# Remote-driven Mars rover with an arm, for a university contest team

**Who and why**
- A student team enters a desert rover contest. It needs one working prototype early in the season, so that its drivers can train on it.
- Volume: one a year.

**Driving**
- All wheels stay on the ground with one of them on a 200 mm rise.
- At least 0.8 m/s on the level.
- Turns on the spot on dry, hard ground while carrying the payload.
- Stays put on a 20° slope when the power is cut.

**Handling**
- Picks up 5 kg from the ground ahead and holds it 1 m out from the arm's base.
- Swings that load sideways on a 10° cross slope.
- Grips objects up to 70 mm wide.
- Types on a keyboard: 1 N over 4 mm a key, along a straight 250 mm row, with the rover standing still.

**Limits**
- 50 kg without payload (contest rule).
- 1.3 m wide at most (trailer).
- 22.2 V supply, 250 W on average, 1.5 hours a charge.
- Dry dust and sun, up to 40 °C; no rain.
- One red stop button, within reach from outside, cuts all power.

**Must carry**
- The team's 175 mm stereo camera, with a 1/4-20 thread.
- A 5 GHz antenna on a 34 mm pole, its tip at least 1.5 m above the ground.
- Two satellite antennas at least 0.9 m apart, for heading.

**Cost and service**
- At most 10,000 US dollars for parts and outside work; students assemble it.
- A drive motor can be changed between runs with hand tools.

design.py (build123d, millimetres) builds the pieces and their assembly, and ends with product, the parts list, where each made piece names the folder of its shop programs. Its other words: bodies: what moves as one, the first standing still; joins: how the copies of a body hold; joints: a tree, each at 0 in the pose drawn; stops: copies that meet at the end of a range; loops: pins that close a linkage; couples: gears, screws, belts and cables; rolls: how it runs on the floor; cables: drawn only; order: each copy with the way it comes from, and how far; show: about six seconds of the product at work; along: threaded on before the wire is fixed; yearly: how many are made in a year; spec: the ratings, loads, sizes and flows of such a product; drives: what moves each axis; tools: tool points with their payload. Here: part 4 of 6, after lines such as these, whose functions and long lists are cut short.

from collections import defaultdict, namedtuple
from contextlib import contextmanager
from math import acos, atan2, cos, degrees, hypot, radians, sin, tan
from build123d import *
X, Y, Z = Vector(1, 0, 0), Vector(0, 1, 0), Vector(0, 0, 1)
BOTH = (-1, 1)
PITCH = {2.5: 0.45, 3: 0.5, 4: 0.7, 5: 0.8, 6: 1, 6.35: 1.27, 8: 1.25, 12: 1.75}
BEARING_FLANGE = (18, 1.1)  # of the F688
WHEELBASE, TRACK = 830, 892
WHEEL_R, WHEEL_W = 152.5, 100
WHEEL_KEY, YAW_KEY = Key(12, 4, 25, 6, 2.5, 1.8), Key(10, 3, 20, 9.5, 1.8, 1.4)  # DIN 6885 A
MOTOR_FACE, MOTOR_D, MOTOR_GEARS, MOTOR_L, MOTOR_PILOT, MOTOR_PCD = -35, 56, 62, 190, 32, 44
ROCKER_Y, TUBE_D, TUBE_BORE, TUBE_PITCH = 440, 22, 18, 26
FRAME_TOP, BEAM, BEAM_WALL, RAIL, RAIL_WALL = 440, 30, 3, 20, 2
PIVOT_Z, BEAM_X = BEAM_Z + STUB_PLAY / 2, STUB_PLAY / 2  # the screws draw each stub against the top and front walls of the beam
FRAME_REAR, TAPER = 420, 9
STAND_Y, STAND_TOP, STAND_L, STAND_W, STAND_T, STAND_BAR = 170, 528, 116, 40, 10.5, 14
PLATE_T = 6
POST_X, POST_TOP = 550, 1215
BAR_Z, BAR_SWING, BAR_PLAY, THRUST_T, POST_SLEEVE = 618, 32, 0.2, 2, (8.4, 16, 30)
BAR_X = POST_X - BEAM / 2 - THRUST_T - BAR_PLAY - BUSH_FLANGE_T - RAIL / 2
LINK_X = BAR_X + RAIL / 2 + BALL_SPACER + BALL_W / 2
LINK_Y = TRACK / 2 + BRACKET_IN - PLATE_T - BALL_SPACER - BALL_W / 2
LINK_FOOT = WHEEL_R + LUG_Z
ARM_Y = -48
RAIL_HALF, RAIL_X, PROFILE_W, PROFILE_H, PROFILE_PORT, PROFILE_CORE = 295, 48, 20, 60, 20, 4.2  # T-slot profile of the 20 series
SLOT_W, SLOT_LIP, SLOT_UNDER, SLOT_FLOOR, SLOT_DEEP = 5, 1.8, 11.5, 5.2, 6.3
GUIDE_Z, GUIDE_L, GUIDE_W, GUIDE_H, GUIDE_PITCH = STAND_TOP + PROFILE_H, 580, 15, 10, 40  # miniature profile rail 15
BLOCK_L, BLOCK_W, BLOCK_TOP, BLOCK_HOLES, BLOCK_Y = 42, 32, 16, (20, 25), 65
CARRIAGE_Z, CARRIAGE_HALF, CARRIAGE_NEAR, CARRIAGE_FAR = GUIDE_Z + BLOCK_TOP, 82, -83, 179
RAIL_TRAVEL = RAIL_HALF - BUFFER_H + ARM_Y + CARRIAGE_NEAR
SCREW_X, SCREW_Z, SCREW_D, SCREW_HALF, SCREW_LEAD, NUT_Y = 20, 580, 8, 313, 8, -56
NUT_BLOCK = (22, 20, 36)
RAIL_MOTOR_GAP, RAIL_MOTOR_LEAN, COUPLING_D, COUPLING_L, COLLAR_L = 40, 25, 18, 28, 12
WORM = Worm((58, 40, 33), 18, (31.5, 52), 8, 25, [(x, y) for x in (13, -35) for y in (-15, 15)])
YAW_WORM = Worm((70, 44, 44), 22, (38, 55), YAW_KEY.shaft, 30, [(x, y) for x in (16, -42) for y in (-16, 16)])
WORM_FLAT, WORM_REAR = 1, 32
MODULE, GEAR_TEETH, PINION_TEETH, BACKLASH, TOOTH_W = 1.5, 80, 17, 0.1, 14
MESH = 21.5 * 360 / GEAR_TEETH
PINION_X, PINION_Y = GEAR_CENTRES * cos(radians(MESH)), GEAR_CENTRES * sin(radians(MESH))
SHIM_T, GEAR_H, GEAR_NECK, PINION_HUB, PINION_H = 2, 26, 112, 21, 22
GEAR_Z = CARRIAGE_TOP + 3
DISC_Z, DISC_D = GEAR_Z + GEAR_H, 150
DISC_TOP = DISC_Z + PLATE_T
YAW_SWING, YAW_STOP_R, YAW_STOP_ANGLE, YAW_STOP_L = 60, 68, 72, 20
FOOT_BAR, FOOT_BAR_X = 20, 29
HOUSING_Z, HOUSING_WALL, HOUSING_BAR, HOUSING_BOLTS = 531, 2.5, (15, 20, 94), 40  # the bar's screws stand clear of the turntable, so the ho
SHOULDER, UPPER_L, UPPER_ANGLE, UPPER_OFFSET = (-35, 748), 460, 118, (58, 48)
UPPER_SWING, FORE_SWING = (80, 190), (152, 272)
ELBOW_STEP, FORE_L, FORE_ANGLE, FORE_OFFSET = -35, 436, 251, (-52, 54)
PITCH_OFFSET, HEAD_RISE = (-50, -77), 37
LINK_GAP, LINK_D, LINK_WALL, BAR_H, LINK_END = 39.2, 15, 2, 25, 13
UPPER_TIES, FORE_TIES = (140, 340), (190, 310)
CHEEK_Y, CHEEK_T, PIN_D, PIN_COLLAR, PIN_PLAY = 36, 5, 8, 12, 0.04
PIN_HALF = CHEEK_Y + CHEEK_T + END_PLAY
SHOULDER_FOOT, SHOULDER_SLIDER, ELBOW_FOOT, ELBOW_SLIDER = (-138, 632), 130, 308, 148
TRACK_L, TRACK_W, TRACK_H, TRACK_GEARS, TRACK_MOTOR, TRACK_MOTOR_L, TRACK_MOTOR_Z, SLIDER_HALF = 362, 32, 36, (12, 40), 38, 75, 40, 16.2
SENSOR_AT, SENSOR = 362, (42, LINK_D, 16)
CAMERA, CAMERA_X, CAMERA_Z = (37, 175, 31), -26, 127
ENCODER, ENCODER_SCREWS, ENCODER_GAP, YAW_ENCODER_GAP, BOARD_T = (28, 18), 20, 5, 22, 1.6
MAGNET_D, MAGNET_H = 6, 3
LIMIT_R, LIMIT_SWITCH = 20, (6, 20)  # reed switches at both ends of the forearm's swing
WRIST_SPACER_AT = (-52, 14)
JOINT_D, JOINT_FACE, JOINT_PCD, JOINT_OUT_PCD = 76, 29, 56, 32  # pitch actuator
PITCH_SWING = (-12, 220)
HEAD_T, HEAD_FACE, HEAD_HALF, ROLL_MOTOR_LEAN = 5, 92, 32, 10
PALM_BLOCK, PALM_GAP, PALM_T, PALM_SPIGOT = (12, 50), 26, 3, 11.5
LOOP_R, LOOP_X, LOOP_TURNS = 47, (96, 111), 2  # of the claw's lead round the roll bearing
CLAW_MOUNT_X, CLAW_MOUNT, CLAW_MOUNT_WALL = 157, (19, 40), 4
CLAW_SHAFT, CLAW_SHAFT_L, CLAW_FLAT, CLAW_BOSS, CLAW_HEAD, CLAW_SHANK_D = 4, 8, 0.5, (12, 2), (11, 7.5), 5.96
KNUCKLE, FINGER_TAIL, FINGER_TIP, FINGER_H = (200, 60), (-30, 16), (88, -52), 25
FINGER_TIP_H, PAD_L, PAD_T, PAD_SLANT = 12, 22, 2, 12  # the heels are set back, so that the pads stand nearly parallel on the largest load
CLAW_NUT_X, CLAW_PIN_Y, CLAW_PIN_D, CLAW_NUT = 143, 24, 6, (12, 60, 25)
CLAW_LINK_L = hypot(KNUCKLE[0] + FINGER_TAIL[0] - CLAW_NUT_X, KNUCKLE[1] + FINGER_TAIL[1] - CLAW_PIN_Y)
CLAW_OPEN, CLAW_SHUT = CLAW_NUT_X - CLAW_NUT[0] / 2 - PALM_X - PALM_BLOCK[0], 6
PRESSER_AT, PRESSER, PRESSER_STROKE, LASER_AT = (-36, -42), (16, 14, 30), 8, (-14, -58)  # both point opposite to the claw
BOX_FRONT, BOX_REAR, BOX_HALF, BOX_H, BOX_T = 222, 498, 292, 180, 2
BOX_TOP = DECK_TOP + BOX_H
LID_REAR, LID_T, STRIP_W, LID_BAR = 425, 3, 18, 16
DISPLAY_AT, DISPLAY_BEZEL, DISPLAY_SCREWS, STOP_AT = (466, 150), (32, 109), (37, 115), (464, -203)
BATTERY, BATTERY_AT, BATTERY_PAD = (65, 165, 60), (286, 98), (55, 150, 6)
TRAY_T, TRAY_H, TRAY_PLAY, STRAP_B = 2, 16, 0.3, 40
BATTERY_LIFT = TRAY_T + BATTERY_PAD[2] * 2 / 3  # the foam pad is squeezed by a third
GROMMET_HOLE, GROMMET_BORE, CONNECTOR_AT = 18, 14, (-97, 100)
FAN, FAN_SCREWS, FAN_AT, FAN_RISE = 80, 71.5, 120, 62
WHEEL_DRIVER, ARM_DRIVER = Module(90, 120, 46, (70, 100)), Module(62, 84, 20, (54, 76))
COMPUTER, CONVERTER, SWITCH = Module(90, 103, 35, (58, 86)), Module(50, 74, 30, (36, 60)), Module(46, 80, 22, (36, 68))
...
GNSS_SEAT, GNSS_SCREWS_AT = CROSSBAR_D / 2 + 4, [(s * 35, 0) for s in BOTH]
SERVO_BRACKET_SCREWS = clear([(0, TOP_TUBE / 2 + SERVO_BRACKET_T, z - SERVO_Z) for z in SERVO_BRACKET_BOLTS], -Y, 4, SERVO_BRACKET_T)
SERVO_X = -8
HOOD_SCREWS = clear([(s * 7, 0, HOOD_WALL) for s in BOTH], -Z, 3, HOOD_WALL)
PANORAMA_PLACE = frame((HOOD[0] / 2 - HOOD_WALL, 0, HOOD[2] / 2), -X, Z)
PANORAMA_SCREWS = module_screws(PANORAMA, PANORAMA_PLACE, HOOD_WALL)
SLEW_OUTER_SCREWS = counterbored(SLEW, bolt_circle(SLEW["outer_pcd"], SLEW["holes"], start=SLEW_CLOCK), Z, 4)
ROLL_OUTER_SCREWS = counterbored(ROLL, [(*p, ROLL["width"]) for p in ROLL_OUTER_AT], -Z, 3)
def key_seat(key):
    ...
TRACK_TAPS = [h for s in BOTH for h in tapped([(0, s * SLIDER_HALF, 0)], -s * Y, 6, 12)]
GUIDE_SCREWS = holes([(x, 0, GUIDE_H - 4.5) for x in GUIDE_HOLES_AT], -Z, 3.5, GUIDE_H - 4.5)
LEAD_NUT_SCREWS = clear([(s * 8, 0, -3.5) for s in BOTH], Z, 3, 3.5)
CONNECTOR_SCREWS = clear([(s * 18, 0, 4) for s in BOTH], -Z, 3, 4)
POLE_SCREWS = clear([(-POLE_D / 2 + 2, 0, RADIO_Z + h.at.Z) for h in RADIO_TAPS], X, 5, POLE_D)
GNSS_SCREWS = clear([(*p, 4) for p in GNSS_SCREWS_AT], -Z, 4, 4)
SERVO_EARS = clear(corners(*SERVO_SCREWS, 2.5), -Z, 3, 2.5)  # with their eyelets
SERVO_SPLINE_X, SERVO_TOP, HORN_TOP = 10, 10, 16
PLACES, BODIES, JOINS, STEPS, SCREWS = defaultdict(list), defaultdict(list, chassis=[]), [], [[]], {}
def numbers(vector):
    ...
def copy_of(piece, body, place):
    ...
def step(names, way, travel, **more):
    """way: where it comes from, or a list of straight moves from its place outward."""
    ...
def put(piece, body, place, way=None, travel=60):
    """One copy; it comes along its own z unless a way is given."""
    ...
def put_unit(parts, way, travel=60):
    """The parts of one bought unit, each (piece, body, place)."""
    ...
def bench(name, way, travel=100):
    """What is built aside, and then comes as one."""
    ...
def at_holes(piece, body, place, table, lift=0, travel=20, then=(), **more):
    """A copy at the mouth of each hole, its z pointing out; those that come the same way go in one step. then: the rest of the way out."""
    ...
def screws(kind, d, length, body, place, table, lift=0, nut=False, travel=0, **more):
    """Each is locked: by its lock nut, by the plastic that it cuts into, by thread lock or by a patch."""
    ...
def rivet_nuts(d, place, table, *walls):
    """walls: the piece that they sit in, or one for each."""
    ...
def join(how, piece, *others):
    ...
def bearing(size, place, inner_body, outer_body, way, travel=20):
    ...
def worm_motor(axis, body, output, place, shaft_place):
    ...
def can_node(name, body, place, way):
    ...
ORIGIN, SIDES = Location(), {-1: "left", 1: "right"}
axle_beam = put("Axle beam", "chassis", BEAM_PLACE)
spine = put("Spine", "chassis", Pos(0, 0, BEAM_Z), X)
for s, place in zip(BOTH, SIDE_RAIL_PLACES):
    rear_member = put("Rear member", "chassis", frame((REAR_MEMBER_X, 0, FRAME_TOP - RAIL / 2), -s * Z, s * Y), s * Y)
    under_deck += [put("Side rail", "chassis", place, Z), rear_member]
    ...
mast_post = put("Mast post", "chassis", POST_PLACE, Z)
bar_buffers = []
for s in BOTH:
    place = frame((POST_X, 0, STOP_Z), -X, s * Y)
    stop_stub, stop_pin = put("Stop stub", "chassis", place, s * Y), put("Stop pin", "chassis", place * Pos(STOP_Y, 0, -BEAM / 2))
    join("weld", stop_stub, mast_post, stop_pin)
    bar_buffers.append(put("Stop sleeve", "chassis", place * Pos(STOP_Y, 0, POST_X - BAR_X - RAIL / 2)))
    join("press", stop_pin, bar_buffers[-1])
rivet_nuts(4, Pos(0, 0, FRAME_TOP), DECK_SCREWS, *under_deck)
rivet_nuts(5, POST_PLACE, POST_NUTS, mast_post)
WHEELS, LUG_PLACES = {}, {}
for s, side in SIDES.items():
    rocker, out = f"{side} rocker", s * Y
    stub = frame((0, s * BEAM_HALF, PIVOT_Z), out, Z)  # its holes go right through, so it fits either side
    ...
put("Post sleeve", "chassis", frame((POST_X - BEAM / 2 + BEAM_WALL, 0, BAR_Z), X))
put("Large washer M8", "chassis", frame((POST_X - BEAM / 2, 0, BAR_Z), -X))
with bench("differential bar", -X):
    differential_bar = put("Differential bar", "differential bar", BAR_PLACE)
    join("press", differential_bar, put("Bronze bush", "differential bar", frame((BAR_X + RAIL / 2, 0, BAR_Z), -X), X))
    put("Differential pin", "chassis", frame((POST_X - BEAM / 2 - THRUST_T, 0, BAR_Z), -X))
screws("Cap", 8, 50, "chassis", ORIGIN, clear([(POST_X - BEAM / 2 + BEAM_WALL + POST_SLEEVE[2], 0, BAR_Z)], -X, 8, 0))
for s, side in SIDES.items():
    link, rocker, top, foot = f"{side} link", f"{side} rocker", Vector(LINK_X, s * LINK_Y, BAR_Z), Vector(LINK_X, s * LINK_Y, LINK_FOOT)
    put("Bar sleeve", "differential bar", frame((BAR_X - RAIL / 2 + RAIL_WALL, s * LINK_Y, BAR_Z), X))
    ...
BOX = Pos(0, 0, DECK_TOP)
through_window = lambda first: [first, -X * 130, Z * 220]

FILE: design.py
with bench("electronics box", Z, 220):
    deck, box_front = put("Deck", "chassis", BOX), put("Box front", "chassis", BOX)
    box_back = put("Box back", "chassis", BOX)
    join("weld", deck, box_front, box_back)
    join("weld", box_front, box_back)
    rivet_nuts(4, BOX, LID_NUTS, box_back)
    rivet_nuts(4, BOX, DECK_NUTS, deck)
    for s in BOTH:
        wall = end_wall(s, BOX_T)
        inward = Vector(*polar(1, -s * (90 + TAPER)), 0)
        join("glue", box_front, put("End filter mat", "chassis", BOX * frame(wall.origin + wall.x_dir * 139 + Z * 91, inward, wall.x_dir), inward, 40))
        join("glue", box_front, put("Front filter mat", "chassis", BOX * frame((BOX_FRONT + BOX_T, s * 218, 82), X, Y), X, 20))
        join("snap", deck, put("Grommet", "chassis", BOX * frame(DECK_GROMMETS[s > 0], -Z)))
        join("snap", box_back, put(f"{SIDES[s].title()} mast grommet", "chassis", BOX * Pos(TOP_GROMMETS[s > 0]) * Pos(0, 0, -BOX_T)))
        join("snap", box_front, put("Grommet", "chassis", BOX * frame(FRONT_GROMMETS[s > 0], X), -X))
    join("glue", box_back, put("Display", "chassis", BOX * Pos(*DISPLAY_AT, BOX_H), through_window(-Z * 15)))  # the gap round its bezel is filled with silicone
    screws("Button", 3, 6, "chassis", BOX, DISPLAY_HOLES)
    put("Stop button", "chassis", BOX * Pos(*STOP_AT, BOX_H))
    put("Stop contacts", "chassis", BOX * Pos(*STOP_AT, BOX_H), through_window(-Z * 20))
    for piece, (module, place, _), table in zip(("Computer", "Converter", "Network switch", "CAN node", "Arm driver", "Arm driver"), REAR_MODULES, REAR_SCREWS):
        way = [-X * 160, Y * ((130 if place.position.Y > 0 else -130) - place.position.Y), Z * 220]
        can_node("box node", "chassis", BOX * place, way) if module is NODE else put(piece, "chassis", BOX * place, way)
        screws("Button", 3, 6, "chassis", BOX, table)
    for s, table in zip(BOTH, DECK_FAN_SCREWS):
        with bench(f"{SIDES[s]} fan", [-s * Y * 50, Z * 220]):
            put("Fan stand", "chassis", BOX * fan_stand(s))
            put("Fan", "chassis", BOX * fan_stand(s) * frame((0, -BOX_T, FAN_RISE), -Y))
            screws("Button", 4, 35, "chassis", BOX * fan_stand(s), FAN_SCREW_HOLES, nut=True)
            at_holes("Lock nut M4", "chassis", BOX * fan_stand(s), far_side(FAN_SCREW_HOLES), 25)
        screws("Button", 3, 10, "chassis", BOX, table, nut=True)
        at_holes("Lock nut M3", "chassis", BOX * fan_stand(s), far_side(FAN_FOOT_HOLES), travel=8, then=[-s * Y * 60, Z * 220])
    for place, table in zip(WHEEL_DRIVERS, DECK_DRIVER_SCREWS):
        put("Wheel driver", "chassis", BOX * place, [-X * 25, Z * 220])
        screws("Button", 3, 6, "chassis", BOX, table)
    for piece, place, table in (("Contactor", CONTACTOR_PLACE, DECK_CONTACTOR_SCREWS), ("Fuse block", FUSE_PLACE, DECK_FUSE_SCREWS)):
        put(piece, "chassis", BOX * place, travel=220)
        screws("Button", 3, 6, "chassis", BOX, table)
screws("Button", 4, 12, "chassis", BOX, DECK_SCREWS)
for s in BOTH:
    place = BOX * Pos(BATTERY_AT[0], s * BATTERY_AT[1], 0)
    join("glue", put("Battery tray", "chassis", place, travel=220), deck, put("Battery pad", "chassis", place * Pos(0, 0, TRAY_T), travel=220))
    put("Battery", "chassis", place * Pos(0, 0, BATTERY_LIFT), travel=220)
    put("Battery strap", "chassis", place, travel=220)
    screws("Button", 4, 12, "chassis", place, STRAP_SCREWS)
CONNECTOR_PLACE = BOX * frame((BOX_FRONT, *CONNECTOR_AT), -X, Y)
put("Arm connector", "chassis", CONNECTOR_PLACE)
screws("Button", 3, 12, "chassis", CONNECTOR_PLACE, CONNECTOR_SCREWS, nut=True)
at_holes("Lock nut M3", "chassis", BOX, far_side(CONNECTOR_HOLES), then=[Z * 220])
join("glue", box_back, put("Lid gasket", "chassis", Pos(0, 0, BOX_TOP)))
put("Lid", "chassis", Pos(0, 0, BOX_TOP + LID_RISE))
for s in BOTH:
    place = frame(on_end(s, 0, STRIP_W / 2 + 2) + Z * (BOX_TOP + LID_RISE + LID_T), Z, end_wall(s).x_dir)
    put("Lid strip", "chassis", place)
    screws("Button", 4, 16, "chassis", place, STRIP_SCREWS)
at_holes("Large washer M4", "chassis", BOX, LID_MIDDLE_SCREWS, LID_RISE + LID_T)
screws("Button", 4, 16, "chassis", BOX, LID_MIDDLE_SCREWS, LID_RISE + LID_T + 1)

# ---- Rail
def side_view(y, at=(0, 0)):
    """The place of a plate that is drawn in the side view, its face z = 0 at y."""
    return frame((at[0], y, at[1]), -Y, X)


def rail_end(s):
    """The bearing's flange lies outside, so that coupling and collar hold the screw between the two plates."""
    plate, inside = side_view(s * RAIL_HALF + PLATE_T * (s > 0)), (lambda table: table) if s < 0 else far_side
    with bench(f"{SIDES[s]} end plate", s * Y, 40):
        end_plate = put("Rail end plate", "chassis", plate)
        join("press", end_plate, bearing("F688", frame((SCREW_X, s * SCREW_BEARING_Y, SCREW_Z), -s * Y), "lead screw", "chassis", s * Y)[1])
        rail_buffers[s], = at_holes("Rubber buffer", "chassis", plate, inside(END_BUFFER))
        at_holes("End switch", "chassis", plate, far_side(inside(END_SWITCH)), -PLATE_T, 30)
    screws("Button", 5, 16, "chassis", plate, far_side(inside(END_SCREWS)))


SCREW_BEARING_Y, rail_buffers = RAIL_HALF + PLATE_T + BEARING_FLANGE[1], {}
for s in BOTH:
    # The front guide is set parallel to its beam; the rear one floats on its slot nuts, and is tightened as the carriage is run along it.
    beam, guide = frame((s * RAIL_X, 0, STAND_TOP + PROFILE_H / 2), Z, Y), frame((s * RAIL_X, 0, GUIDE_Z), Z, Y)
    with bench(f"rail beam {len(PLACES['Rail beam']) + 1}", Z):
        put("Rail beam", "chassis", beam)
        for d, up, stations in ((3, 1, GUIDE_HOLES_AT), (5, -1, [t * STAND_Y + h.at.Y for t in BOTH for h in STAND_SCREWS[:2]])):
            step([copy_of(f"Slot nut M{d}", "chassis", beam * frame((x, 0, up * (PROFILE_H / 2 - SLOT_LIP)), up * Z)) for x in stations], Y, 2 * RAIL_HALF)
    _, near_block, far_block = put_unit([("Guide rail", "chassis", guide), *[("Guide block", "carriage", guide * Pos(ARM_Y + t * BLOCK_Y, 0, 0)) for t in BOTH]], Z)
    screws("Cap", 3, 10, "chassis", guide, GUIDE_SCREWS[::2], aside={near_block: [0, 30, 0], far_block: [0, -10, 0]})
    screws("Cap", 3, 10, "chassis", guide, GUIDE_SCREWS[1::2], aside={far_block: [0, 15, 0]})
for s in BOTH:
    screws("Button", 5, 16, "chassis", Pos(0, s * STAND_Y, STAND_TOP - STAND_T), STAND_SCREWS)
rail_end(1)

# ---- Carriage
CARRIAGE, NUT_BLOCK_PLACE = Pos(0, ARM_Y, CARRIAGE_Z), Pos(SCREW_X, ARM_Y + NUT_Y, SCREW_Z)

HOUSING_PLACE, HOUSING_BAR_PLACE = Pos(CARRIAGE_HALF, ARM_Y, HOUSING_Z), CARRIAGE * frame((CARRIAGE_HALF - HOUSING_BAR[0] / 2, 0, -HOUSING_BAR[1] / 2), Z, Y)
PINION_PLACE = Location((PINION_X, ARM_Y + PINION_Y, GEAR_Z), (0, 0, MESH + 180 / PINION_TEETH))
YAW_SHAFT_PLACE = Pos(0, 0, CARRIAGE_Z - GEAR_Z) * PINION_PLACE
with bench("carriage", Z, 150):
    carriage_plate = put("Carriage plate", "carriage", CARRIAGE)
    put("Nut block", "carriage", NUT_BLOCK_PLACE, -Z)
    screws("Countersunk", 4, 12, "carriage", CARRIAGE, CARRIAGE_NUT_SCREWS)
    for s, y in zip(BOTH, (CARRIAGE_NEAR, CARRIAGE_FAR)):
        join("glue", carriage_plate, put("End magnet", "carriage", CARRIAGE * frame((0, y, PLATE_T / 2), s * Y)))
    yaw_motor = worm_motor("Yaw", "carriage", "yaw pinion", CARRIAGE * YAW_MOTOR, YAW_SHAFT_PLACE)
    screws("Countersunk", 4, 10, "carriage", CARRIAGE, CARRIAGE_MOTOR_SCREWS)
    join("snap", carriage_plate, *at_holes("Small grommet", "carriage", CARRIAGE, CARRIAGE_CABLE_WAY, -PLATE_T))
    put("Slew shim", "carriage", CARRIAGE * Pos(0, 0, PLATE_T))
    slew = CARRIAGE * Pos(0, 0, PLATE_T + SHIM_T)
    with bench("slew bearing", Z):
        gear = put("Yaw gear", "turntable", Pos(0, ARM_Y, GEAR_Z))
        put_unit([("Slew bearing inner ring", "carriage", slew), ("Slew bearing outer ring", "turntable", slew)], -Z)
        screws("Cap", 4, 20, "turntable", slew, SLEW_OUTER_SCREWS, travel=30)
    screws("Button", 4, 16, "carriage", CARRIAGE, CARRIAGE_SLEW_SCREWS)
    at_holes("Board spacer 22", "carriage", CARRIAGE, CARRIAGE_ENCODER_TAPS, travel=40)
    put("Encoder board", "carriage", CARRIAGE * Pos(0, 0, PLATE_T + YAW_ENCODER_GAP))
    screws("Button", 3, 30, "carriage", CARRIAGE, CARRIAGE_ENCODER_TAPS, YAW_ENCODER_GAP + BOARD_T)
    skirt = CARRIAGE * frame((-CARRIAGE_HALF, 0, PLATE_T / 2), -X, -Y)
    put("Carriage skirt", "carriage", skirt)
    screws("Button", 3, 8, "carriage", skirt, SKIRT_SCREWS)
screws("Countersunk", 3, 10, "carriage", CARRIAGE, CARRIAGE_BLOCK_SCREWS)

# ---- Rail drive
nut = NUT_BLOCK_PLACE * frame((0, -NUT_BLOCK[1] / 2, 0), Y, Z)
lead_screw, lead_nut = put_unit([("Lead screw", "lead screw", frame((SCREW_X, -SCREW_HALF, SCREW_Z), Y)), ("Lead nut", "carriage", nut)], -Y, 2 * SCREW_HALF)
screws("Button", 3, 10, "carriage", nut, LEAD_NUT_SCREWS)
rail_end(-1)
COUPLING_PLACE, COLLAR_PLACE = (frame((SCREW_X, s * SCREW_BEARING_Y, SCREW_Z), s * Y, Z) for s in BOTH)
put("Screw coupling", "lead screw", COUPLING_PLACE)
put("Screw collar", "lead screw", COLLAR_PLACE)
NEAR_PLATE = side_view(-RAIL_HALF)
at_holes("Motor spacer", "chassis", NEAR_PLATE, far_side(END_MOTOR_SCREWS))
RAIL_MOTOR_PLACE = NEAR_PLATE * Pos(0, 0, PLATE_T + RAIL_MOTOR_GAP) * RAIL_MOTOR * Rot(180, 0, 0)
rail_motor = worm_motor("Rail", "chassis", "lead screw", RAIL_MOTOR_PLACE, frame(RAIL_MOTOR_PLACE.position, Y, Z))
screws("Cap", 4, 50, "chassis", NEAR_PLATE, END_MOTOR_SCREWS, then=[Y * 10, -Z * 75, -X * 200])
for place in (COUPLING_PLACE, COLLAR_PLACE):
    screws("Set", 5, 5, "lead screw", place, COLLAR_SET)
screws("Set", 5, 5, "lead screw", COUPLING_PLACE, COUPLING_SETS[1:], -1)

# ---- Turntable
at_holes("Stop spacer", "carriage", CARRIAGE, CARRIAGE_STOP_TAPS)
screws("Cap", 5, 25, "carriage", CARRIAGE, CARRIAGE_STOP_TAPS, YAW_STOP_L)
put("Yaw key", "yaw pinion", YAW_SHAFT_PLACE * key_seat(YAW_KEY), travel=10)
pinion = put("Yaw pinion", "yaw pinion", PINION_PLACE)
screws("Set", 4, 5, "yaw pinion", PINION_PLACE, PINION_SET, YAW_KEY.shaft / 2 - YAW_KEY.in_shaft + YAW_KEY.size + 5 - PINION_HUB / 2)
DISC_PLACE = Pos(0, ARM_Y, DISC_Z)
with bench("turntable", Z, 40):
    join("glue", put("Turntable", "turntable", DISC_PLACE), put("Encoder magnet", "turntable", DISC_PLACE * frame((0, 0, 1), -Z)))
    at_holes("Stop spacer", "turntable", DISC_PLACE, DISC_STOP_TAP)
    screws("Cap", 5, 25, "turntable", DISC_PLACE, DISC_STOP_TAP, YAW_STOP_L)
screws("Countersunk", 4, 16, "turntable", DISC_PLACE, DISC_SCREWS)
for s in BOTH:
    place = frame((s * FOOT_BAR_X, ARM_Y, DISC_TOP + FOOT_BAR / 2), Z, Y)
    put("Foot bar", "turntable", place)
    screws("Button", 5, 25, "turntable", place, FOOT_BAR_SCREWS)

# ---- Driver housing: equipped and wired on the bench through its open side
with bench("driver housing", [X * 3, Y * 145, Z * 220]):
    put("Driver housing", "carriage", HOUSING_PLACE)
    put("Housing bar", "carriage", HOUSING_BAR_PLACE, -X)
    screws("Tapping", 4.2, 25, "carriage", HOUSING_BAR_PLACE, HOUSING_BAR_SCREWS)
    for place in HOUSING_DRIVERS:
        put("Arm driver", "carriage", HOUSING_PLACE * place, Y, 100)
    can_node("arm node", "carriage", HOUSING_PLACE * HOUSING_NODE, Y)
    put("Junction block", "carriage", HOUSING_PLACE * HOUSING_JUNCTION, [X * 15, Y * 100])
    screws("Button", 3, 6, "carriage", HOUSING_PLACE, HOUSING_SCREWS + HOUSING_NODE_SCREWS)
screws("Countersunk", 4, 12, "carriage", CARRIAGE, CARRIAGE_BAR_SCREWS)
put("Housing cover", "carriage", HOUSING_PLACE, Y)
screws("Tapping", 2.9, 9.5, "carriage", HOUSING_PLACE, COVER_SCREWS)

# ---- Arm: stacked from the right plates to the left ones
ELBOW = polar(UPPER_L, UPPER_ANGLE, SHOULDER)
FORE_PIVOT = shifted(ELBOW, FORE_ROOT)
WRIST = polar(FORE_L, FORE_ANGLE, FORE_PIVOT)
PITCH_AXIS = shifted(WRIST, PITCH_OFFSET)


def on_arm(at, y=0):
    return Vector(at[0], ARM_Y + y, at[1])


def along(at, angle):
    """The place of a link: x along it, y across the arm."""
    return Location(on_arm(at), (0, -angle, 0))


def cheek(s, at=(0, 0)):
    return side_view(ARM_Y + s * CHEEK_Y + CHEEK_T * (s > 0), at)


def outside(s, table):
    return table if s > 0 else far_side(table)


def side_plate(piece, body, s, at, seats):
    with bench(f"{SIDES[s]} {piece.lower()}", s * Y, 30):
        plate = put(piece, body, cheek(s, at))
        for seat in outside(-s, seats):
            join("press", plate, put("Pivot bush", body, cheek(s, at) * frame(seat.at, -seat.way), -s * Y, 10))


def link_pair(piece, body, at, angle, length, encoder=0, plug="Rod plug", limit=False):
    """Two tubes bonded on two shafts; encoder: the side on which the first shaft carries a magnet; limit: the right tube carries one for a limit switch."""
    place = along(at, angle)
    with bench(body, -Y, 30):
        tubes = [put(piece, body, place * Pos(0, (LINK_GAP + LINK_D) / 2, 0))]
        shafts = [put("Encoder shaft" if encoder and not x else "Pivot shaft", body, place * frame((x, 0, 0), (encoder or 1) * Y), -Y, 30) for x in (0, length)]
        tubes.append(put(piece, body, place * Pos(0, -(LINK_GAP + LINK_D) / 2, 0), -Y, 30))
        for shaft in shafts:
            join("glue", shaft, *tubes)
        for tube, s in zip(tubes, (1, -1)):
            for x, out in ((-LINK_END, -X), (length + LINK_END, X)) if plug else ():
                join("press", tube, put(plug, body, place * frame((x, s * (LINK_GAP + LINK_D) / 2, 0), out) * Pos(0, 0, -6), travel=10))
        if limit:
            join("glue", tubes[0], put("End magnet", body, place * frame((LIMIT_R, LINK_GAP / 2 + LINK_D - MAGNET_H, 0), Y)))
        if encoder:
            join("glue", shafts[0], put("Encoder magnet", body, place * frame((0, encoder * (PIN_HALF - MAGNET_H / 2), 0), encoder * Y)))
    return body, place, [h for s in BOTH for h in clear([(x, s * PIN_HALF, 0) for x in (0, length) if x or s != encoder], -s * Y, 5, 0)]


def encoder(body, face):
    """face: on the axis, its z pointing into what carries the board."""
    place = face * Pos(0, 0, -ENCODER_GAP - BOARD_T)
    at_holes("Board spacer 5", body, place, ENCODER_HOLES, -BOARD_T - ENCODER_GAP, 10)
    put("Encoder board", body, place, heading(place, -Z), 15)
    screws("Button", 3, 10, body, place, ENCODER_HOLES)
    return place


side_plate("Shoulder plate", "turntable", 1, (0, 0), SHOULDER_SEATS)
links = [link_pair("Upper arm bar", "upper arm", SHOULDER, UPPER_ANGLE, UPPER_L, plug=None), link_pair("Upper arm rod", "upper rod", UPPER_ROD_FOOT, UPPER_ANGLE, UPPER_L, -1)]
side_plate("Shoulder plate", "turntable", -1, (0, 0), SHOULDER_SEATS)
side_plate("Elbow plate", "elbow bracket", 1, ELBOW, ELBOW_SEATS)
links += [link_pair("Forearm tube", "forearm", FORE_PIVOT, FORE_ANGLE, FORE_L, 1, "Forearm plug", True),
          link_pair("Forearm rod", "forearm rod", shifted(ELBOW, FORE_ROD_ROOT), FORE_ANGLE, FORE_L, limit=True)]
STALK_PLACE = Pos(on_arm(ELBOW))
CAMERA_PLACE = STALK_PLACE * Pos(CAMERA_X, 0, CAMERA_Z)
with bench("elbow camera", Z):
    put("Camera stalk", "elbow bracket", STALK_PLACE)
    put("Stereo camera", "elbow bracket", CAMERA_PLACE)
    put("Camera screw", "elbow bracket", STALK_PLACE * frame((CAMERA_X, 0, CAMERA_SCREW_SEAT), -Z), travel=100)
side_plate("Elbow plate", "elbow bracket", -1, ELBOW, ELBOW_SEATS)
side_plate("Wrist plate", "wrist", 1, WRIST, WRIST_SEATS)
put("Wrist spacer", "wrist", frame(on_arm(shifted(WRIST, WRIST_SPACER_AT), CHEEK_Y), -Y))

# ---- Head and claw
HEAD = frame(on_arm(PITCH_AXIS), (sin(radians(HEAD_RISE)), 0, cos(radians(HEAD_RISE))), (-cos(radians(HEAD_RISE)), 0, sin(radians(HEAD_RISE))))
FORWARD, UPWARD = heading(HEAD, X), heading(HEAD, Z)
ROLL_PLACE, CLAW_MOTOR_PLACE = HEAD * frame((HEAD_FACE, 0, 0), X, Y), HEAD * frame((CLAW_MOTOR_X, 0, 0), -X, Y)
FINGER_PLACES = {s: HEAD * Rot(90 - 90 * s, 0, 0) * Pos(*KNUCKLE) for s in BOTH}
FINGERS = {-1: "right", 1: "left"}
HEAD_PLUG = HEAD * ROLL_MOTOR * frame((-15, (WORM.box[1] + PLUG[1]) / 2, -WORM.box[2] / 2), X, Z)
LEAD_CLIP = HEAD * frame((150, 0, -PALM_GAP / 2 - PALM_T), -Z, X)
with bench("head", -Y, 100):
    put("Head bracket", "head", HEAD)
    roll_motor = put_unit([("Roll motor", "head", HEAD * ROLL_MOTOR), ("Roll motor shaft", "claw", HEAD * frame(ROLL_MOTOR.position, X, Z))], -FORWARD, 40)
    screws("Countersunk", 4, 10, "head", HEAD, HEAD_MOTOR_SCREWS)
    join("glue", roll_motor[1], put("Encoder magnet", "claw", HEAD * ROLL_MOTOR * frame((0, 0, -WORM_REAR), -Z), travel=10))
    ROLL_ENCODER = encoder("head", HEAD * ROLL_MOTOR * frame((0, 0, -WORM.box[2]), Z, -X))
    join("glue", roll_motor[0], put("Power plug", "head", HEAD_PLUG, heading(HEAD_PLUG, -Y), 20))
    put_unit([("Roll bearing inner ring", "claw", ROLL_PLACE), ("Roll bearing outer ring", "head", ROLL_PLACE)], FORWARD)
    screws("Cap", 3, 12, "head", ROLL_PLACE, ROLL_OUTER_SCREWS)
    presser, laser = (HEAD * frame((x, -JOINT_FACE, z), Y, Z) for x, z in (PRESSER_AT, LASER_AT))
    key_presser = put_unit([("Presser coil", "head", presser), ("Presser plunger", "key presser", presser)], -UPWARD)
    join("press", key_presser[1], put("Presser tip", "key presser", presser * frame((0, -PRESSER[2] / 2 - 2, 7.5), -Y)))
    put("Cross-hair laser", "head", laser, -UPWARD)
    screws("Countersunk", 3, 8, "head", HEAD, HEAD_TOOL_SCREWS)
    pitch_actuator = put_unit([("Pitch actuator", "wrist", frame(on_arm(PITCH_AXIS, -CHEEK_Y), Y, X)), ("Pitch actuator output", "head", frame(on_arm(PITCH_AXIS, -CHEEK_Y), Y, FORWARD))], -Y, 90)
    screws("Countersunk", 4, 10, "head", HEAD, HEAD_JOINT_SCREWS)
    with bench("palm", FORWARD):
        palm_block = put("Palm block", "claw", HEAD)
        join("press", palm_block, bearing("684", HEAD * frame((PALM_FRONT, 0, 0), -X), "claw screw", "claw", FORWARD)[1])
    screws("Countersunk", 3, 20, "claw", HEAD, PALM_SCREWS)
    screws("Set", 5, 8, "claw", HEAD, PALM_SET, WORM.shaft / 2 - WORM_FLAT + 8 - PALM_GAP / 2)
    palms = [HEAD * Rot(flip, 0, 0) * Pos(0, 0, PALM_GAP / 2) for flip in (180, 0)]
    join("glue", put("Palm plate", "claw", palms[0]), put("Lead clip", "claw", LEAD_CLIP))
    with bench("claw drive", [FORWARD * 6, UPWARD * 100]):
        on_screw = lambda x: HEAD * frame((x, 0, 0), X, Y)
        join("press", put("Claw motor block", "claw", HEAD), put("Claw bush", "claw", on_screw(CLAW_MOUNT_X), -FORWARD))
        put_unit([("Thrust bearing housing washer", "claw", on_screw(CLAW_THRUST_X)), ("Thrust bearing shaft washer", "claw screw", on_screw(CLAW_THRUST_X))], FORWARD, 20)
        claw_screw = put("Claw screw", "claw screw", HEAD * frame((CLAW_HEAD_X, 0, 0), -X, Y), FORWARD, 70)
        put("Claw washer", "claw screw", on_screw(CLAW_HEAD_X + CLAW_HEAD[1]))
        claw_motor = put_unit([("Claw motor", "claw", CLAW_MOTOR_PLACE), ("Claw motor shaft", "claw screw", CLAW_MOTOR_PLACE)], FORWARD, 20)
        screws("Cap", 2.5, 20, "claw", HEAD, CLAW_MOUNT_SCREWS, -CLAW_MOUNT_COUNTERBORES[0].depth)
        claw_nut = put("Claw nut", "claw nut", HEAD * Pos(CLAW_NUT_X, 0, 0), -FORWARD)
    pads = []
    for s, place in FINGER_PLACES.items():
        put("Claw pin", "claw", place * Pos(0, 0, -PALM_GAP / 2), UPWARD)
        with bench(f"{FINGERS[s]} finger", UPWARD):
            finger = put("Finger", f"{FINGERS[s]} finger", place)
            pads.append(put("Finger pad", f"{FINGERS[s]} finger", place * Pos(*FINGER_TIP) * Rot(0, 0, -PAD_SLANT) * frame((-PAD_L / 2 - 2, 0, 0), -Y, X)))
            join("glue", finger, pads[-1])
    put("Palm plate", "claw", palms[1])
    for place in palms:
        screws("Button", 3, 8, "claw", place, PALM_PLATE_SCREWS + KNUCKLE_HOLES)
    for s in BOTH:
        link = f"{FINGERS[s]} push link"
        slant = degrees(atan2(KNUCKLE[1] + FINGER_TAIL[1] - CLAW_PIN_Y, KNUCKLE[0] + FINGER_TAIL[0] - CLAW_NUT_X))
        place = HEAD * Location((CLAW_NUT_X, s * CLAW_PIN_Y, 0), (0, 0, s * slant))
        for x in (0, CLAW_LINK_L):
            put("Claw pin", link, place * Pos(x, 0, -PALM_GAP / 2), travel=40)
        for flip in (180, 0):
            put("Claw link", link, face := place * Rot(flip, 0, 0) * Pos(0, 0, PALM_GAP / 2), travel=30)
            screws("Button", 3, 8, link, face, CLAW_LINK_HOLES)
side_plate("Wrist plate", "wrist", -1, WRIST, WRIST_SEATS[:2])
screws("Button", 4, 12, "wrist", cheek(-1, WRIST), far_side(WRIST_JOINT_SCREWS))
put("Shoulder screw 8x10 with thread lock", "head", frame(on_arm(PITCH_AXIS, -CHEEK_OUT), Y))
for s in BOTH:
    screws("Button", 6, 12, "turntable", cheek(s), outside(s, SHOULDER_SCREWS))
    screws("Tapping", 4.2, 16, "elbow bracket", cheek(s, ELBOW), outside(s, ELBOW_SCREWS))
    screws("Button", 5, 12, "wrist", cheek(s, WRIST), outside(s, WRIST_SPACER_SCREW))
for body, place, ends in links:
    at_holes("Large washer M5", body, place, ends)
    screws("Button", 5, 10, body, place, ends, 1)
SHOULDER_ENCODER, ELBOW_ENCODER = (encoder(body, frame(on_arm(at, s * (CHEEK_Y + CHEEK_T)), -s * Y, Z)) for body, s, at in (("turntable", -1, UPPER_ROD_FOOT), ("elbow bracket", 1, FORE_PIVOT)))
at_holes("Limit switch", "elbow bracket", cheek(1, ELBOW), LIMIT_TAPS, -CHEEK_T)
NEAR_BAR = along(SHOULDER, UPPER_ANGLE) * Pos(0, -(LINK_GAP + LINK_D) / 2, 0)
put("Tilt sensor", "upper arm", NEAR_BAR * frame((SENSOR_AT, 0, -BAR_H / 2), -Z, X), -Y)
screws("Button", 3, 8, "upper arm", NEAR_BAR, far_side(SENSOR_SCREWS), travel=35)

# ---- Track actuators
ACTUATORS = {}
for name, on, foot, pin, length, spacer in (("shoulder", "turntable", SHOULDER_FOOT, polar(SHOULDER_SLIDER, UPPER_ANGLE, SHOULDER), SHOULDER_PIN_L, "Foot spacer 19"),
                                            ("elbow", "upper arm", polar(ELBOW_FOOT, UPPER_ANGLE, SHOULDER), polar(ELBOW_SLIDER, FORE_ANGLE, FORE_PIVOT), ELBOW_PIN_L, "Foot spacer 3")):
    reach, place = hypot(pin[0] - foot[0], pin[1] - foot[1]), along(foot, degrees(atan2(pin[1] - foot[1], pin[0] - foot[0])))
    parts = put_unit([(f"{name.title()} actuator", f"{name} actuator", place), (f"{name.title()} slider", f"{name} slider", place * Pos(reach, 0, 0))], heading(place, X), 420)
    for s in BOTH:
        put(spacer, on, frame(on_arm(foot, s * (SLIDER_HALF + 0.3)), s * Y), heading(place, -X), 30)
    put(f"{name.title()} foot pin", on, frame(on_arm(foot, length / 2), -Y), travel=90)
    ends = [h for s in BOTH for h in clear([on_arm(foot, s * length / 2)], -s * Y, 4, 0)]
    at_holes("Large washer M4", on, ORIGIN, ends)
    screws("Button", 4, 10, on, ORIGIN, ends, 1)
    at_holes("Shoulder screw 8x20 with thread lock", f"{name} slider", place * Pos(reach, 0, 0), TRACK_TAPS, travel=40)
    ACTUATORS[name] = dict(foot=foot, pin=pin, reach=reach, place=place, parts=parts)

# ---- Mast
for z, piece, place, table in zip(SHELF_Z, ("Inertial unit", "Telemetry radio"), (INERTIAL_PLACE, TELEMETRY_PLACE), (INERTIAL_SCREWS, TELEMETRY_SCREWS)):
    shelf = Pos(POST_X + BEAM / 2, 0, z)
    put("Mast shelf", "chassis", shelf, X)
    screws("Button", 5, 16, "chassis", shelf, SHELF_SCREWS)
    put(piece, "chassis", shelf * place)
    screws("Button", 3, 8, "chassis", shelf, table)
CROSSBAR_HALF = GNSS_Y + 15
crossbar = put("Crossbar", "chassis", frame((POST_X, -CROSSBAR_HALF, CROSSBAR_Z), Y), travel=600)
join("glue", mast_post, crossbar)
for s in BOTH:
    place = Pos(POST_X, s * GNSS_Y, CROSSBAR_Z)
    join("glue", crossbar, put("Crossbar end", "chassis", place, s * Y))
    put("Ground plane", "chassis", place * Pos(0, 0, GNSS_SEAT))
    put("GNSS antenna", "chassis", place * Pos(0, 0, GNSS_SEAT + BOX_T))
    screws("Tapping", 4.2, 16, "chassis", place * Pos(0, 0, GNSS_SEAT + BOX_T), GNSS_SCREWS)
ANTENNA_PLACE, TOP_TUBE_PLACE, SERVO_PLACE = Pos(ANTENNA_X, 0, 0), frame((TOP_TUBE_X, 0, 0), X, Z), Pos(TOP_TUBE_X + SERVO_X, SERVO_Y, SERVO_Z)
put("Antenna saddle", "chassis", ANTENNA_PLACE, X)
screws("Button", 5, 20, "chassis", ANTENNA_PLACE, SADDLE_BOLTS, travel=60)
with bench("antenna", X):
    put("Antenna", "chassis", ANTENNA_PLACE)
    put("Radio", "chassis", Pos(ANTENNA_X + POLE_D / 2 + 1 + RADIO[0] / 2, 0, RADIO_Z), X)
    screws("Button", 5, 40, "chassis", ANTENNA_PLACE, POLE_SCREWS)
screws("Button", 5, 12, "chassis", ANTENNA_PLACE, SADDLE_SCREWS[0] + SADDLE_SCREWS[1])
rivet_nuts(4, TOP_TUBE_PLACE, TOP_TUBE_NUTS, put("Mast top", "chassis", TOP_TUBE_PLACE, -X))
screws("Cap", 5, 16, "chassis", TOP_TUBE_PLACE, far_side(TOP_TUBE_BOLTS), travel=45)
put("Servo bracket", "chassis", Pos(TOP_TUBE_X, 0, SERVO_Z))
screws("Button", 4, 16, "chassis", Pos(TOP_TUBE_X, 0, SERVO_Z), SERVO_BRACKET_SCREWS)
HOOD_PLACE = SERVO_PLACE * Pos(SERVO_SPLINE_X, 0, HORN_TOP)
pan_servo = put_unit([("Pan servo", "chassis", SERVO_PLACE), ("Pan servo horn", "panorama camera", SERVO_PLACE * Pos(SERVO_SPLINE_X, 0, 0))], Z)
screws("Button", 3, 6, "chassis", SERVO_PLACE, SERVO_EARS)
put("Camera hood", "panorama camera", HOOD_PLACE)
screws("Button", 3, 6, "panorama camera", HOOD_PLACE, HOOD_SCREWS)
put("Panorama camera", "panorama camera", HOOD_PLACE * PANORAMA_PLACE, travel=100)
screws("Button", 3, 8, "panorama camera", HOOD_PLACE, PANORAMA_SCREWS)

# ---- Loom and plugs
sleeve = put("Loom sleeve", "chassis", Pos(LOOM_X, 0, LOOM_Z[0]), -X)
for piece, z, bound in (*[("Loom tie", z, sleeve) for z in LOOM_TIES], ("Loom strap", LOOM_STRAP_Z, None)):
    STEPS[-1].append({"put": [tie := copy_of(piece, "chassis", Pos(LOOM_X, 0, z))], "in_place": "wound"})
    join("tie", tie, mast_post, *[bound] if bound else [])
FORE, UPPER_ROD, FORE_ROD = along(FORE_PIVOT, FORE_ANGLE), along(UPPER_ROD_FOOT, UPPER_ANGLE), along(shifted(ELBOW, FORE_ROD_ROOT), FORE_ANGLE)
TUBE_Y = (LINK_GAP + LINK_D) / 2
for piece, body, place, stations in (("Upper arm rod", "upper rod", UPPER_ROD, UPPER_TIES), ("Forearm rod", "forearm rod", FORE_ROD, FORE_TIES)):
    for number, s in ((1, 1), (2, -1)):
        ties = [copy_of("Arm tie", body, place * Pos(x, s * TUBE_Y, 0) * Rot(0, 0, 90 - 90 * s)) for x in stations]
        STEPS[-1].append({"put": ties, "in_place": "tied"})
        join("tie", f"{piece}-{number}", *ties)
WHEEL_PLUGS = {(e, s): frame((x, s * y, z), (lean, 0.3 * s, -1)) for s in BOTH for e, x, y, z, lean in ((-1, 88, 322, 380, -0.6), (1, 142, 325, 352, 0))}
CLAW_PLUG = FORE * frame((300, -44, -12), X)
for place in WHEEL_PLUGS.values():
    put("Power plug", "chassis", place, -Z)
put("Power plug", "forearm", CLAW_PLUG, -Y)


# ======== Motion

def pin_distance(foot, pivot, radius, angle):
    x, z = polar(radius, angle, pivot)
    return hypot(x - foot[0], z - foot[1])

SHOULDER_TRACK = [round(pin_distance(SHOULDER_FOOT, SHOULDER, SHOULDER_SLIDER, angle)) for angle in UPPER_SWING[::-1]]
ELBOW_TRACK = [round(pin_distance(ACTUATORS["elbow"]["foot"], FORE_PIVOT, ELBOW_SLIDER, angle)) for angle in FORE_SWING[::-1]]


def hinge(name, on, moves, at, axis, **more):
    return {"name": name, "type": "hinge", "on": on, "moves": moves, "at": numbers(at), "axis": numbers(axis), **more}


def slide(name, on, moves, at, axis, **more):
    return {**hinge(name, on, moves, at, axis, **more), "type": "slide"}


def actuator_joints(name, on, track, **more):
    a = ACTUATORS[name]
    return [hinge(f"{name} actuator foot", on, f"{name} actuator", on_arm(a["foot"]), Y),
            slide(f"{name} drive", f"{name} actuator", f"{name} slider", on_arm(a["pin"]), heading(a["place"], X), range=[round(end - a["reach"], 2) for end in track], **more)]


def pin(first, second, at, axis):
    return {"between": [first, second], "at": numbers(at), "axis": numbers(axis)}


# The elbow actuator stands on the upper arm, so the two ranges don't hold in every pairing: the limit switches on the elbow plate keep the forearm between the angles of FORE_SWING, and the controller keeps it clear of the upper arm. Each range is given by itself
JOINTS = [
    hinge("differential", "chassis", "differential bar", (BAR_X, 0, BAR_Z), X, range=[-BAR_SWING, BAR_SWING], holds_by="load"),
    *[hinge(f"{side} rocker", "chassis", f"{side} rocker", (0, s * ROCKER_Y, PIVOT_Z), Y, holds_by="load") for s, side in SIDES.items()],
    *[{**hinge(f"{side} link", "differential bar", f"{side} link", (LINK_X, s * LINK_Y, BAR_Z), Z), "type": "ball"} for s, side in SIDES.items()],
    *[hinge(name, wheel["on"], name, wheel["at"], -Y) for name, wheel in WHEELS.items()],
    slide("rail", "chassis", "carriage", (RAIL_X, ARM_Y, GUIDE_Z + GUIDE_H / 2), Y, range=[-RAIL_TRAVEL, RAIL_TRAVEL]),
    hinge("lead screw", "chassis", "lead screw", (SCREW_X, 0, SCREW_Z), Y),
    hinge("base yaw", "carriage", "turntable", (0, ARM_Y, GEAR_Z), Z, range=[-YAW_SWING, YAW_SWING]),
    hinge("yaw pinion", "carriage", "yaw pinion", PINION_PLACE.position, Z),
    hinge("shoulder", "turntable", "upper arm", on_arm(SHOULDER), -Y, range=[angle - UPPER_ANGLE for angle in UPPER_SWING], after={"elbow drive": 95}),
    hinge("upper rod", "turntable", "upper rod", on_arm(UPPER_ROD_FOOT), -Y),
    hinge("elbow bracket", "upper arm", "elbow bracket", on_arm(ELBOW), -Y),
    hinge("elbow", "elbow bracket", "forearm", on_arm(FORE_PIVOT), Y, range=[FORE_ANGLE - angle for angle in FORE_SWING[::-1]]),
    hinge("forearm rod", "elbow bracket", "forearm rod", on_arm(shifted(ELBOW, FORE_ROD_ROOT)), Y),
    hinge("wrist level", "forearm", "wrist", on_arm(WRIST), Y),
    *actuator_joints("shoulder", "turntable", SHOULDER_TRACK, after={"elbow drive": 95}),
    *actuator_joints("elbow", "upper arm", ELBOW_TRACK),
    hinge("head pitch", "wrist", "head", on_arm(PITCH_AXIS), -Y, range=list(PITCH_SWING)),
    hinge("head roll", "head", "claw", ROLL_PLACE.position, FORWARD, range=[-180, 180]),
    slide("claw", "claw", "claw nut", point(HEAD, CLAW_NUT_X, 0, 0), -FORWARD, range=[-CLAW_SHUT, CLAW_OPEN]),
    hinge("claw screw", "claw", "claw screw", CLAW_MOTOR_PLACE.position, FORWARD),
    *[hinge(f"{side} finger", "claw", f"{side} finger", FINGER_PLACES[s].position, UPWARD * s) for s, side in FINGERS.items()],
    *[hinge(f"{side} push link", "claw nut", f"{side} push link", point(HEAD, CLAW_NUT_X, s * CLAW_PIN_Y, 0), UPWARD) for s, side in FINGERS.items()],
    slide("key presser", "head", "key presser", point(presser, 0, 0, 7.5), -FORWARD, range=[0, PRESSER_STROKE]),
    hinge("camera pan", "chassis", "panorama camera", HOOD_PLACE.position, Z, range=[-90, 90]),
]
LOOPS = [
    *[{"between": [f"{side} link", f"{side} rocker"], "type": "ball", "at": [LINK_X, s * LINK_Y, LINK_FOOT], "axis": [0, 1, 0]} for s, side in SIDES.items()],
    pin("upper rod", "elbow bracket", on_arm(shifted(ELBOW, UPPER_OFFSET)), Y),
    pin("forearm rod", "wrist", on_arm(shifted(WRIST, FORE_OFFSET)), Y),
    pin("shoulder slider", "upper arm", on_arm(ACTUATORS["shoulder"]["pin"]), Y),
    pin("elbow slider", "forearm", on_arm(ACTUATORS["elbow"]["pin"]), Y),
    *[pin(f"{side} push link", f"{side} finger", point(FINGER_PLACES[s], *FINGER_TAIL, 0), UPWARD) for s, side in FINGERS.items()],
]
COUPLES = [
    {"follows": "lead screw", "drive": "rail", "ratio": -360 / SCREW_LEAD, "between": [lead_screw, lead_nut], "unit": True},
    {"follows": "yaw pinion", "drive": "base yaw", "ratio": -GEAR_TEETH / PINION_TEETH, "between": [pinion, gear]},
    {"follows": "claw screw", "drive": "claw", "ratio": 360 / PITCH[6], "between": [claw_screw, claw_nut]},
]
# Nothing moves with the power cut. Wheels (0.4 N m x 71) and head pitch (1 N m x 36) have spring-applied brakes; on the other axes "brake" is a worm or screw that locks itself.
# The drivers limit each motor's current to its peak.
DRIVES = [
    *[{"joint": name, "by": wheel["motor"], "rated": 20, "peak": 40, "speed": 378, "brake": True} for name, wheel in WHEELS.items()],
    {"joint": "rail", "by": rail_motor, "rated": 130, "peak": 260, "speed": 24, "brake": True},
    {"joint": "base yaw", "by": yaw_motor, "rated": 31, "peak": 62, "speed": 12.7, "brake": True},
    *[{"joint": f"{name} drive", "by": a["parts"], "rated": 1500, "peak": 2000, "speed": 12, "brake": True} for name, a in ACTUATORS.items()],
    {"joint": "head pitch", "by": pitch_actuator, "rated": 18, "peak": 40, "speed": 60, "brake": True},
    {"joint": "head roll", "by": roll_motor, "rated": 3.5, "peak": 7, "speed": 60, "brake": True},
    {"joint": "claw", "by": claw_motor, "rated": 390, "peak": 600, "speed": 1.5, "brake": True},
    {"joint": "key presser", "by": key_presser, "rated": 5, "peak": 8, "speed": 200},
    {"joint": "camera pan", "by": pan_servo, "rated": 0.35, "peak": 1, "speed": 300},
]
STOPS = [
    *[{"joint": "differential", "at": -s * BAR_SWING, "between": [differential_bar, buffer]} for s, buffer in zip(BOTH, bar_buffers)],
    *[{"joint": "rail", "at": s * RAIL_TRAVEL, "between": [carriage_plate, buffer]} for s, buffer in rail_buffers.items()],
    {"joint": "claw", "at": CLAW_OPEN, "between": [claw_nut, palm_block]},
]

# ======== Cables

Port = namedtuple("Port", "body at out")
RED, GREY = "#b02a2a plastic", "#7d7a74 plastic"


def port(body, place, at, out):
    """Where a lead leaves its part, and which way."""
    return Port(body, point(place, *at), heading(place, out))


def run(body, place, *points):
    return [(body, point(place, *p), None) for p in points]


def through(body, place, *points):
    """Points of a straight pass: a grommet, a sleeve, or a length that is tied to a tube."""
    way = (point(place, *points[-1]) - point(place, *points[0])).normalized()
    return [(body, point(place, *p), way) for p in points]


def cable(d, start, *rest, finish="black rubber"):
    *runs, end = rest
    stations = [start, *[station for stations in runs for station in stations], (end.body, end.at, -end.out)]
    passing = lambda k: ((stations[k + 1][1] - stations[k][1]).normalized() + (stations[k][1] - stations[k - 1][1]).normalized()).normalized()
    return {"d": d, "finish": finish, "through": [[body, numbers(at), numbers(passing(k) if way is None else way)] for k, (body, at, way) in enumerate(stations)]}


def in_box(*points):
    return run("chassis", BOX, *points)


def box_port(at, out=Z):
    return port("chassis", BOX, at, out)


def terminal(module, place, across, body="chassis"):
    """On the row of terminals of a bought board."""
    return port(body, place, (module.length / 2 - 6.5, across, min(module.height, 24)), Z)


def grommet(at, way, offset):
    return through("chassis", BOX * Pos(at) * Pos(offset), tuple(-way * 5), tuple(way * 5))


def wheel_leads(s):
    """From the driver through the deck to a plug beside the pivot, then in a loop to the rocker and on to the motor."""
    mirrored = lambda body, *points: run(body, ORIGIN, *[(x, s * y, z) for x, y, z in points])
    rocker, leads = f"{SIDES[s]} rocker", []
    hanging = {-1: [(50, 345, 335), (0, 390, 332)], 1: [(150, 345, 300), (185, 390, 315)]}
    along_tube = {-1: [(-80, 412, 374), (-155, 410, 305), (-215, 410, 258), (-275, 405, 256), (-335, 345, 280), (-395, 250, 250)], 1: [(240, 412, 374), (310, 372, 345), (395, 250, 250)]}
    for e in BOTH:
        plug = WHEEL_PLUGS[e, s]
        leads.append(cable(6, terminal(WHEEL_DRIVER, BOX * WHEEL_DRIVERS[s > 0], s * (32 - 10 * e)), in_box((434, s * (146 - 3 * e), 62 + 10 * e)), grommet(DECK_GROMMETS[s > 0], -Z, Y * (s * e * 3.2)),
                           mirrored("chassis", (400, 195 + 4 * e, 392), (300, 250 + 4 * e, 408), (165 + 22 * e, 290 + 4 * e, 410)), port("chassis", plug, (0, 0, -PLUG[2] / 2), -Z)))
        leads.append(cable(6, port("chassis", plug, (0, 0, PLUG[2] / 2), Z), mirrored("chassis", hanging[e][0]), mirrored(rocker, hanging[e][1], *along_tube[e]),
                           Port(rocker, Vector(e * WHEELBASE / 2, s * (TRACK / 2 + MOTOR_FACE - MOTOR_L + 8), WHEEL_R + 26), Z)))
    return leads


UPPER = along(SHOULDER, UPPER_ANGLE)
HOUSING_TERMINALS = [HOUSING_PLACE * place for place in HOUSING_DRIVERS]


def arm_node(socket):
    return port("carriage", HOUSING_PLACE * HOUSING_NODE, (*socket, NODE_GAP + BOARD_T), Z)


def junction(y, z):
    return port("carriage", HOUSING_PLACE * HOUSING_JUNCTION, (y, z, JUNCTION.height), Z)


def box_node(socket):
    return port("chassis", BOX * NODE_PLACE, (*socket, NODE_GAP + BOARD_T), Z)


def from_node(s, socket, lane):
    return arm_node(socket), run("carriage", HOUSING_PLACE, (34, (socket[0] + s * 28) / 2, 144 + socket[1] / 2)), out_of_housing(s, lane)


def out_of_housing(s, lane):
    """Through a front vent of the driver housing, then up in a loop that takes the base's turn."""
    y, z = s * (28.5 + lane[0]), 170.5 + lane[1]
    return through("carriage", HOUSING_PLACE, (10, y, z), (-2, y, z)) + run("carriage", HOUSING_PLACE, (-24 - lane[1], y, z + 30))


def up_the_rod(s, lane, end=370):
    """Over the rod's foot, then tied along its back."""
    y, z = s * (TUBE_Y + lane[0]), -14 - lane[1]
    return run("turntable", Pos(on_arm(UPPER_ROD_FOOT)), (48 - lane[1], y, 5), (25, y, 52 - lane[1])) + through("upper rod", UPPER_ROD, (120, y, z), (end, y, z))


def down_the_forearm(s, lane, end):
    """A loop across the outside of the elbow plate, on the far side over a limit switch, then tied along the forearm rod."""
    y, crest = s * (TUBE_Y + lane[0]), 26 if s > 0 else 16
    loop = run("elbow bracket", STALK_PLACE, *[(x, y + s * out, z + lane[1]) for x, out, z in ((88, 24, -2), (35, 32, 10), (-45, 32, crest), (-98, 26, -2))])
    return loop + through("forearm rod", FORE_ROD, (115, y, -14 - lane[1]), (end, y, -14 - lane[1]))


def across_the_pitch(s, lane):
    """Down the outside of a wrist plate and out along the pitch axis, where the lead only twists."""
    x, z = lane
    return run("wrist", WRIST_PLACE, (x - 12, s * (54 + z), 140), (x - 2, s * (56 + z), 34)) + [("wrist", point(WRIST_PLACE, x, s * 78, z), s * Y), ("head", point(WRIST_PLACE, x, s * 96, z), s * Y)]


def service_loop():
    """Two loose turns round the roll bearing; half a turn of the claw either way draws them in to a radius of 38 or lets them out to 63."""
    count = 6 * LOOP_TURNS
    turns = [(LOOP_X[0] + (LOOP_X[1] - LOOP_X[0]) * k / (count - 1), *polar(LOOP_R, -150 - 60 * k)) for k in range(count)]
    return run("head", HEAD, *turns[:count // 2]) + run("claw", HEAD, *turns[count // 2:])


def out_of_the_top(s, lead):
    return grommet(TOP_GROMMETS[s > 0], Z, Vector(*MAST_LEADS[lead][1:], 0))


def up_the_mast(s, lead, x, y, top=LOOM_Z[1]):
    return out_of_the_top(s, lead) + through("chassis", ORIGIN, (LOOM_X + x, y, LOOM_Z[0]), (LOOM_X + x, y, top + 4))


def satellite_lead(s):
    wound = [(POST_X + x, s * y, CROSSBAR_Z + z) for k, y in enumerate(range(90, GNSS_Y - 55, 22)) for x, z in [polar(12, 120 - 60 * k)]]
    if s < 0:  # the near lead's spare length hangs on the bar in three loose turns
        wound[7:10] = [(POST_X + x, -236 - 2.2 * k, CROSSBAR_Z - 8 + z) for k in range(20) for x, z in [polar(20, 60 - 60 * k)]]
    return cable(4, terminal(COMPUTER, BOX * COMPUTER_PLACE, 20 + 6 * s), in_box((445, 100 + 4 * s, 122), (452, 45 + 10 * s, 150)), out_of_the_top(s, 1),
                 run("chassis", ORIGIN, (496, s * 22, 668), (522, s * 21, 760), (526, s * 27, 860), (536, s * 52, 905), *wound), port("chassis", Pos(POST_X, s * GNSS_Y, CROSSBAR_Z + GNSS_SEAT + BOX_T), (0, -s * 33, 8), -s * Y))


WRIST_PLACE, SHOULDER_CASE, ELBOW_CASE = Pos(on_arm(PITCH_AXIS)), ACTUATORS["shoulder"]["place"], ACTUATORS["elbow"]["place"]
COMPUTER_AT, CONVERTER_AT, DRIVERS_AT = BOX * COMPUTER_PLACE, BOX * CONVERTER_PLACE, [BOX * place for place in BOX_DRIVERS]
WORM_TAIL, YAW_TAIL = (Vector(worm.end - worm.box[0] - worm.can[1] - 2.4, 0, -worm.box[2] / 2) for worm in (WORM, YAW_WORM))
LIMIT_ENDS = [port("elbow bracket", cheek(1, ELBOW), (h.at.X, h.at.Y, CHEEK_T - LIMIT_SWITCH[1]), -Z) for h in LIMIT_TAPS]
switch_port = lambda across: port("chassis", BOX * SWITCH_PLACE, (0, across, SWITCH.height), Z)
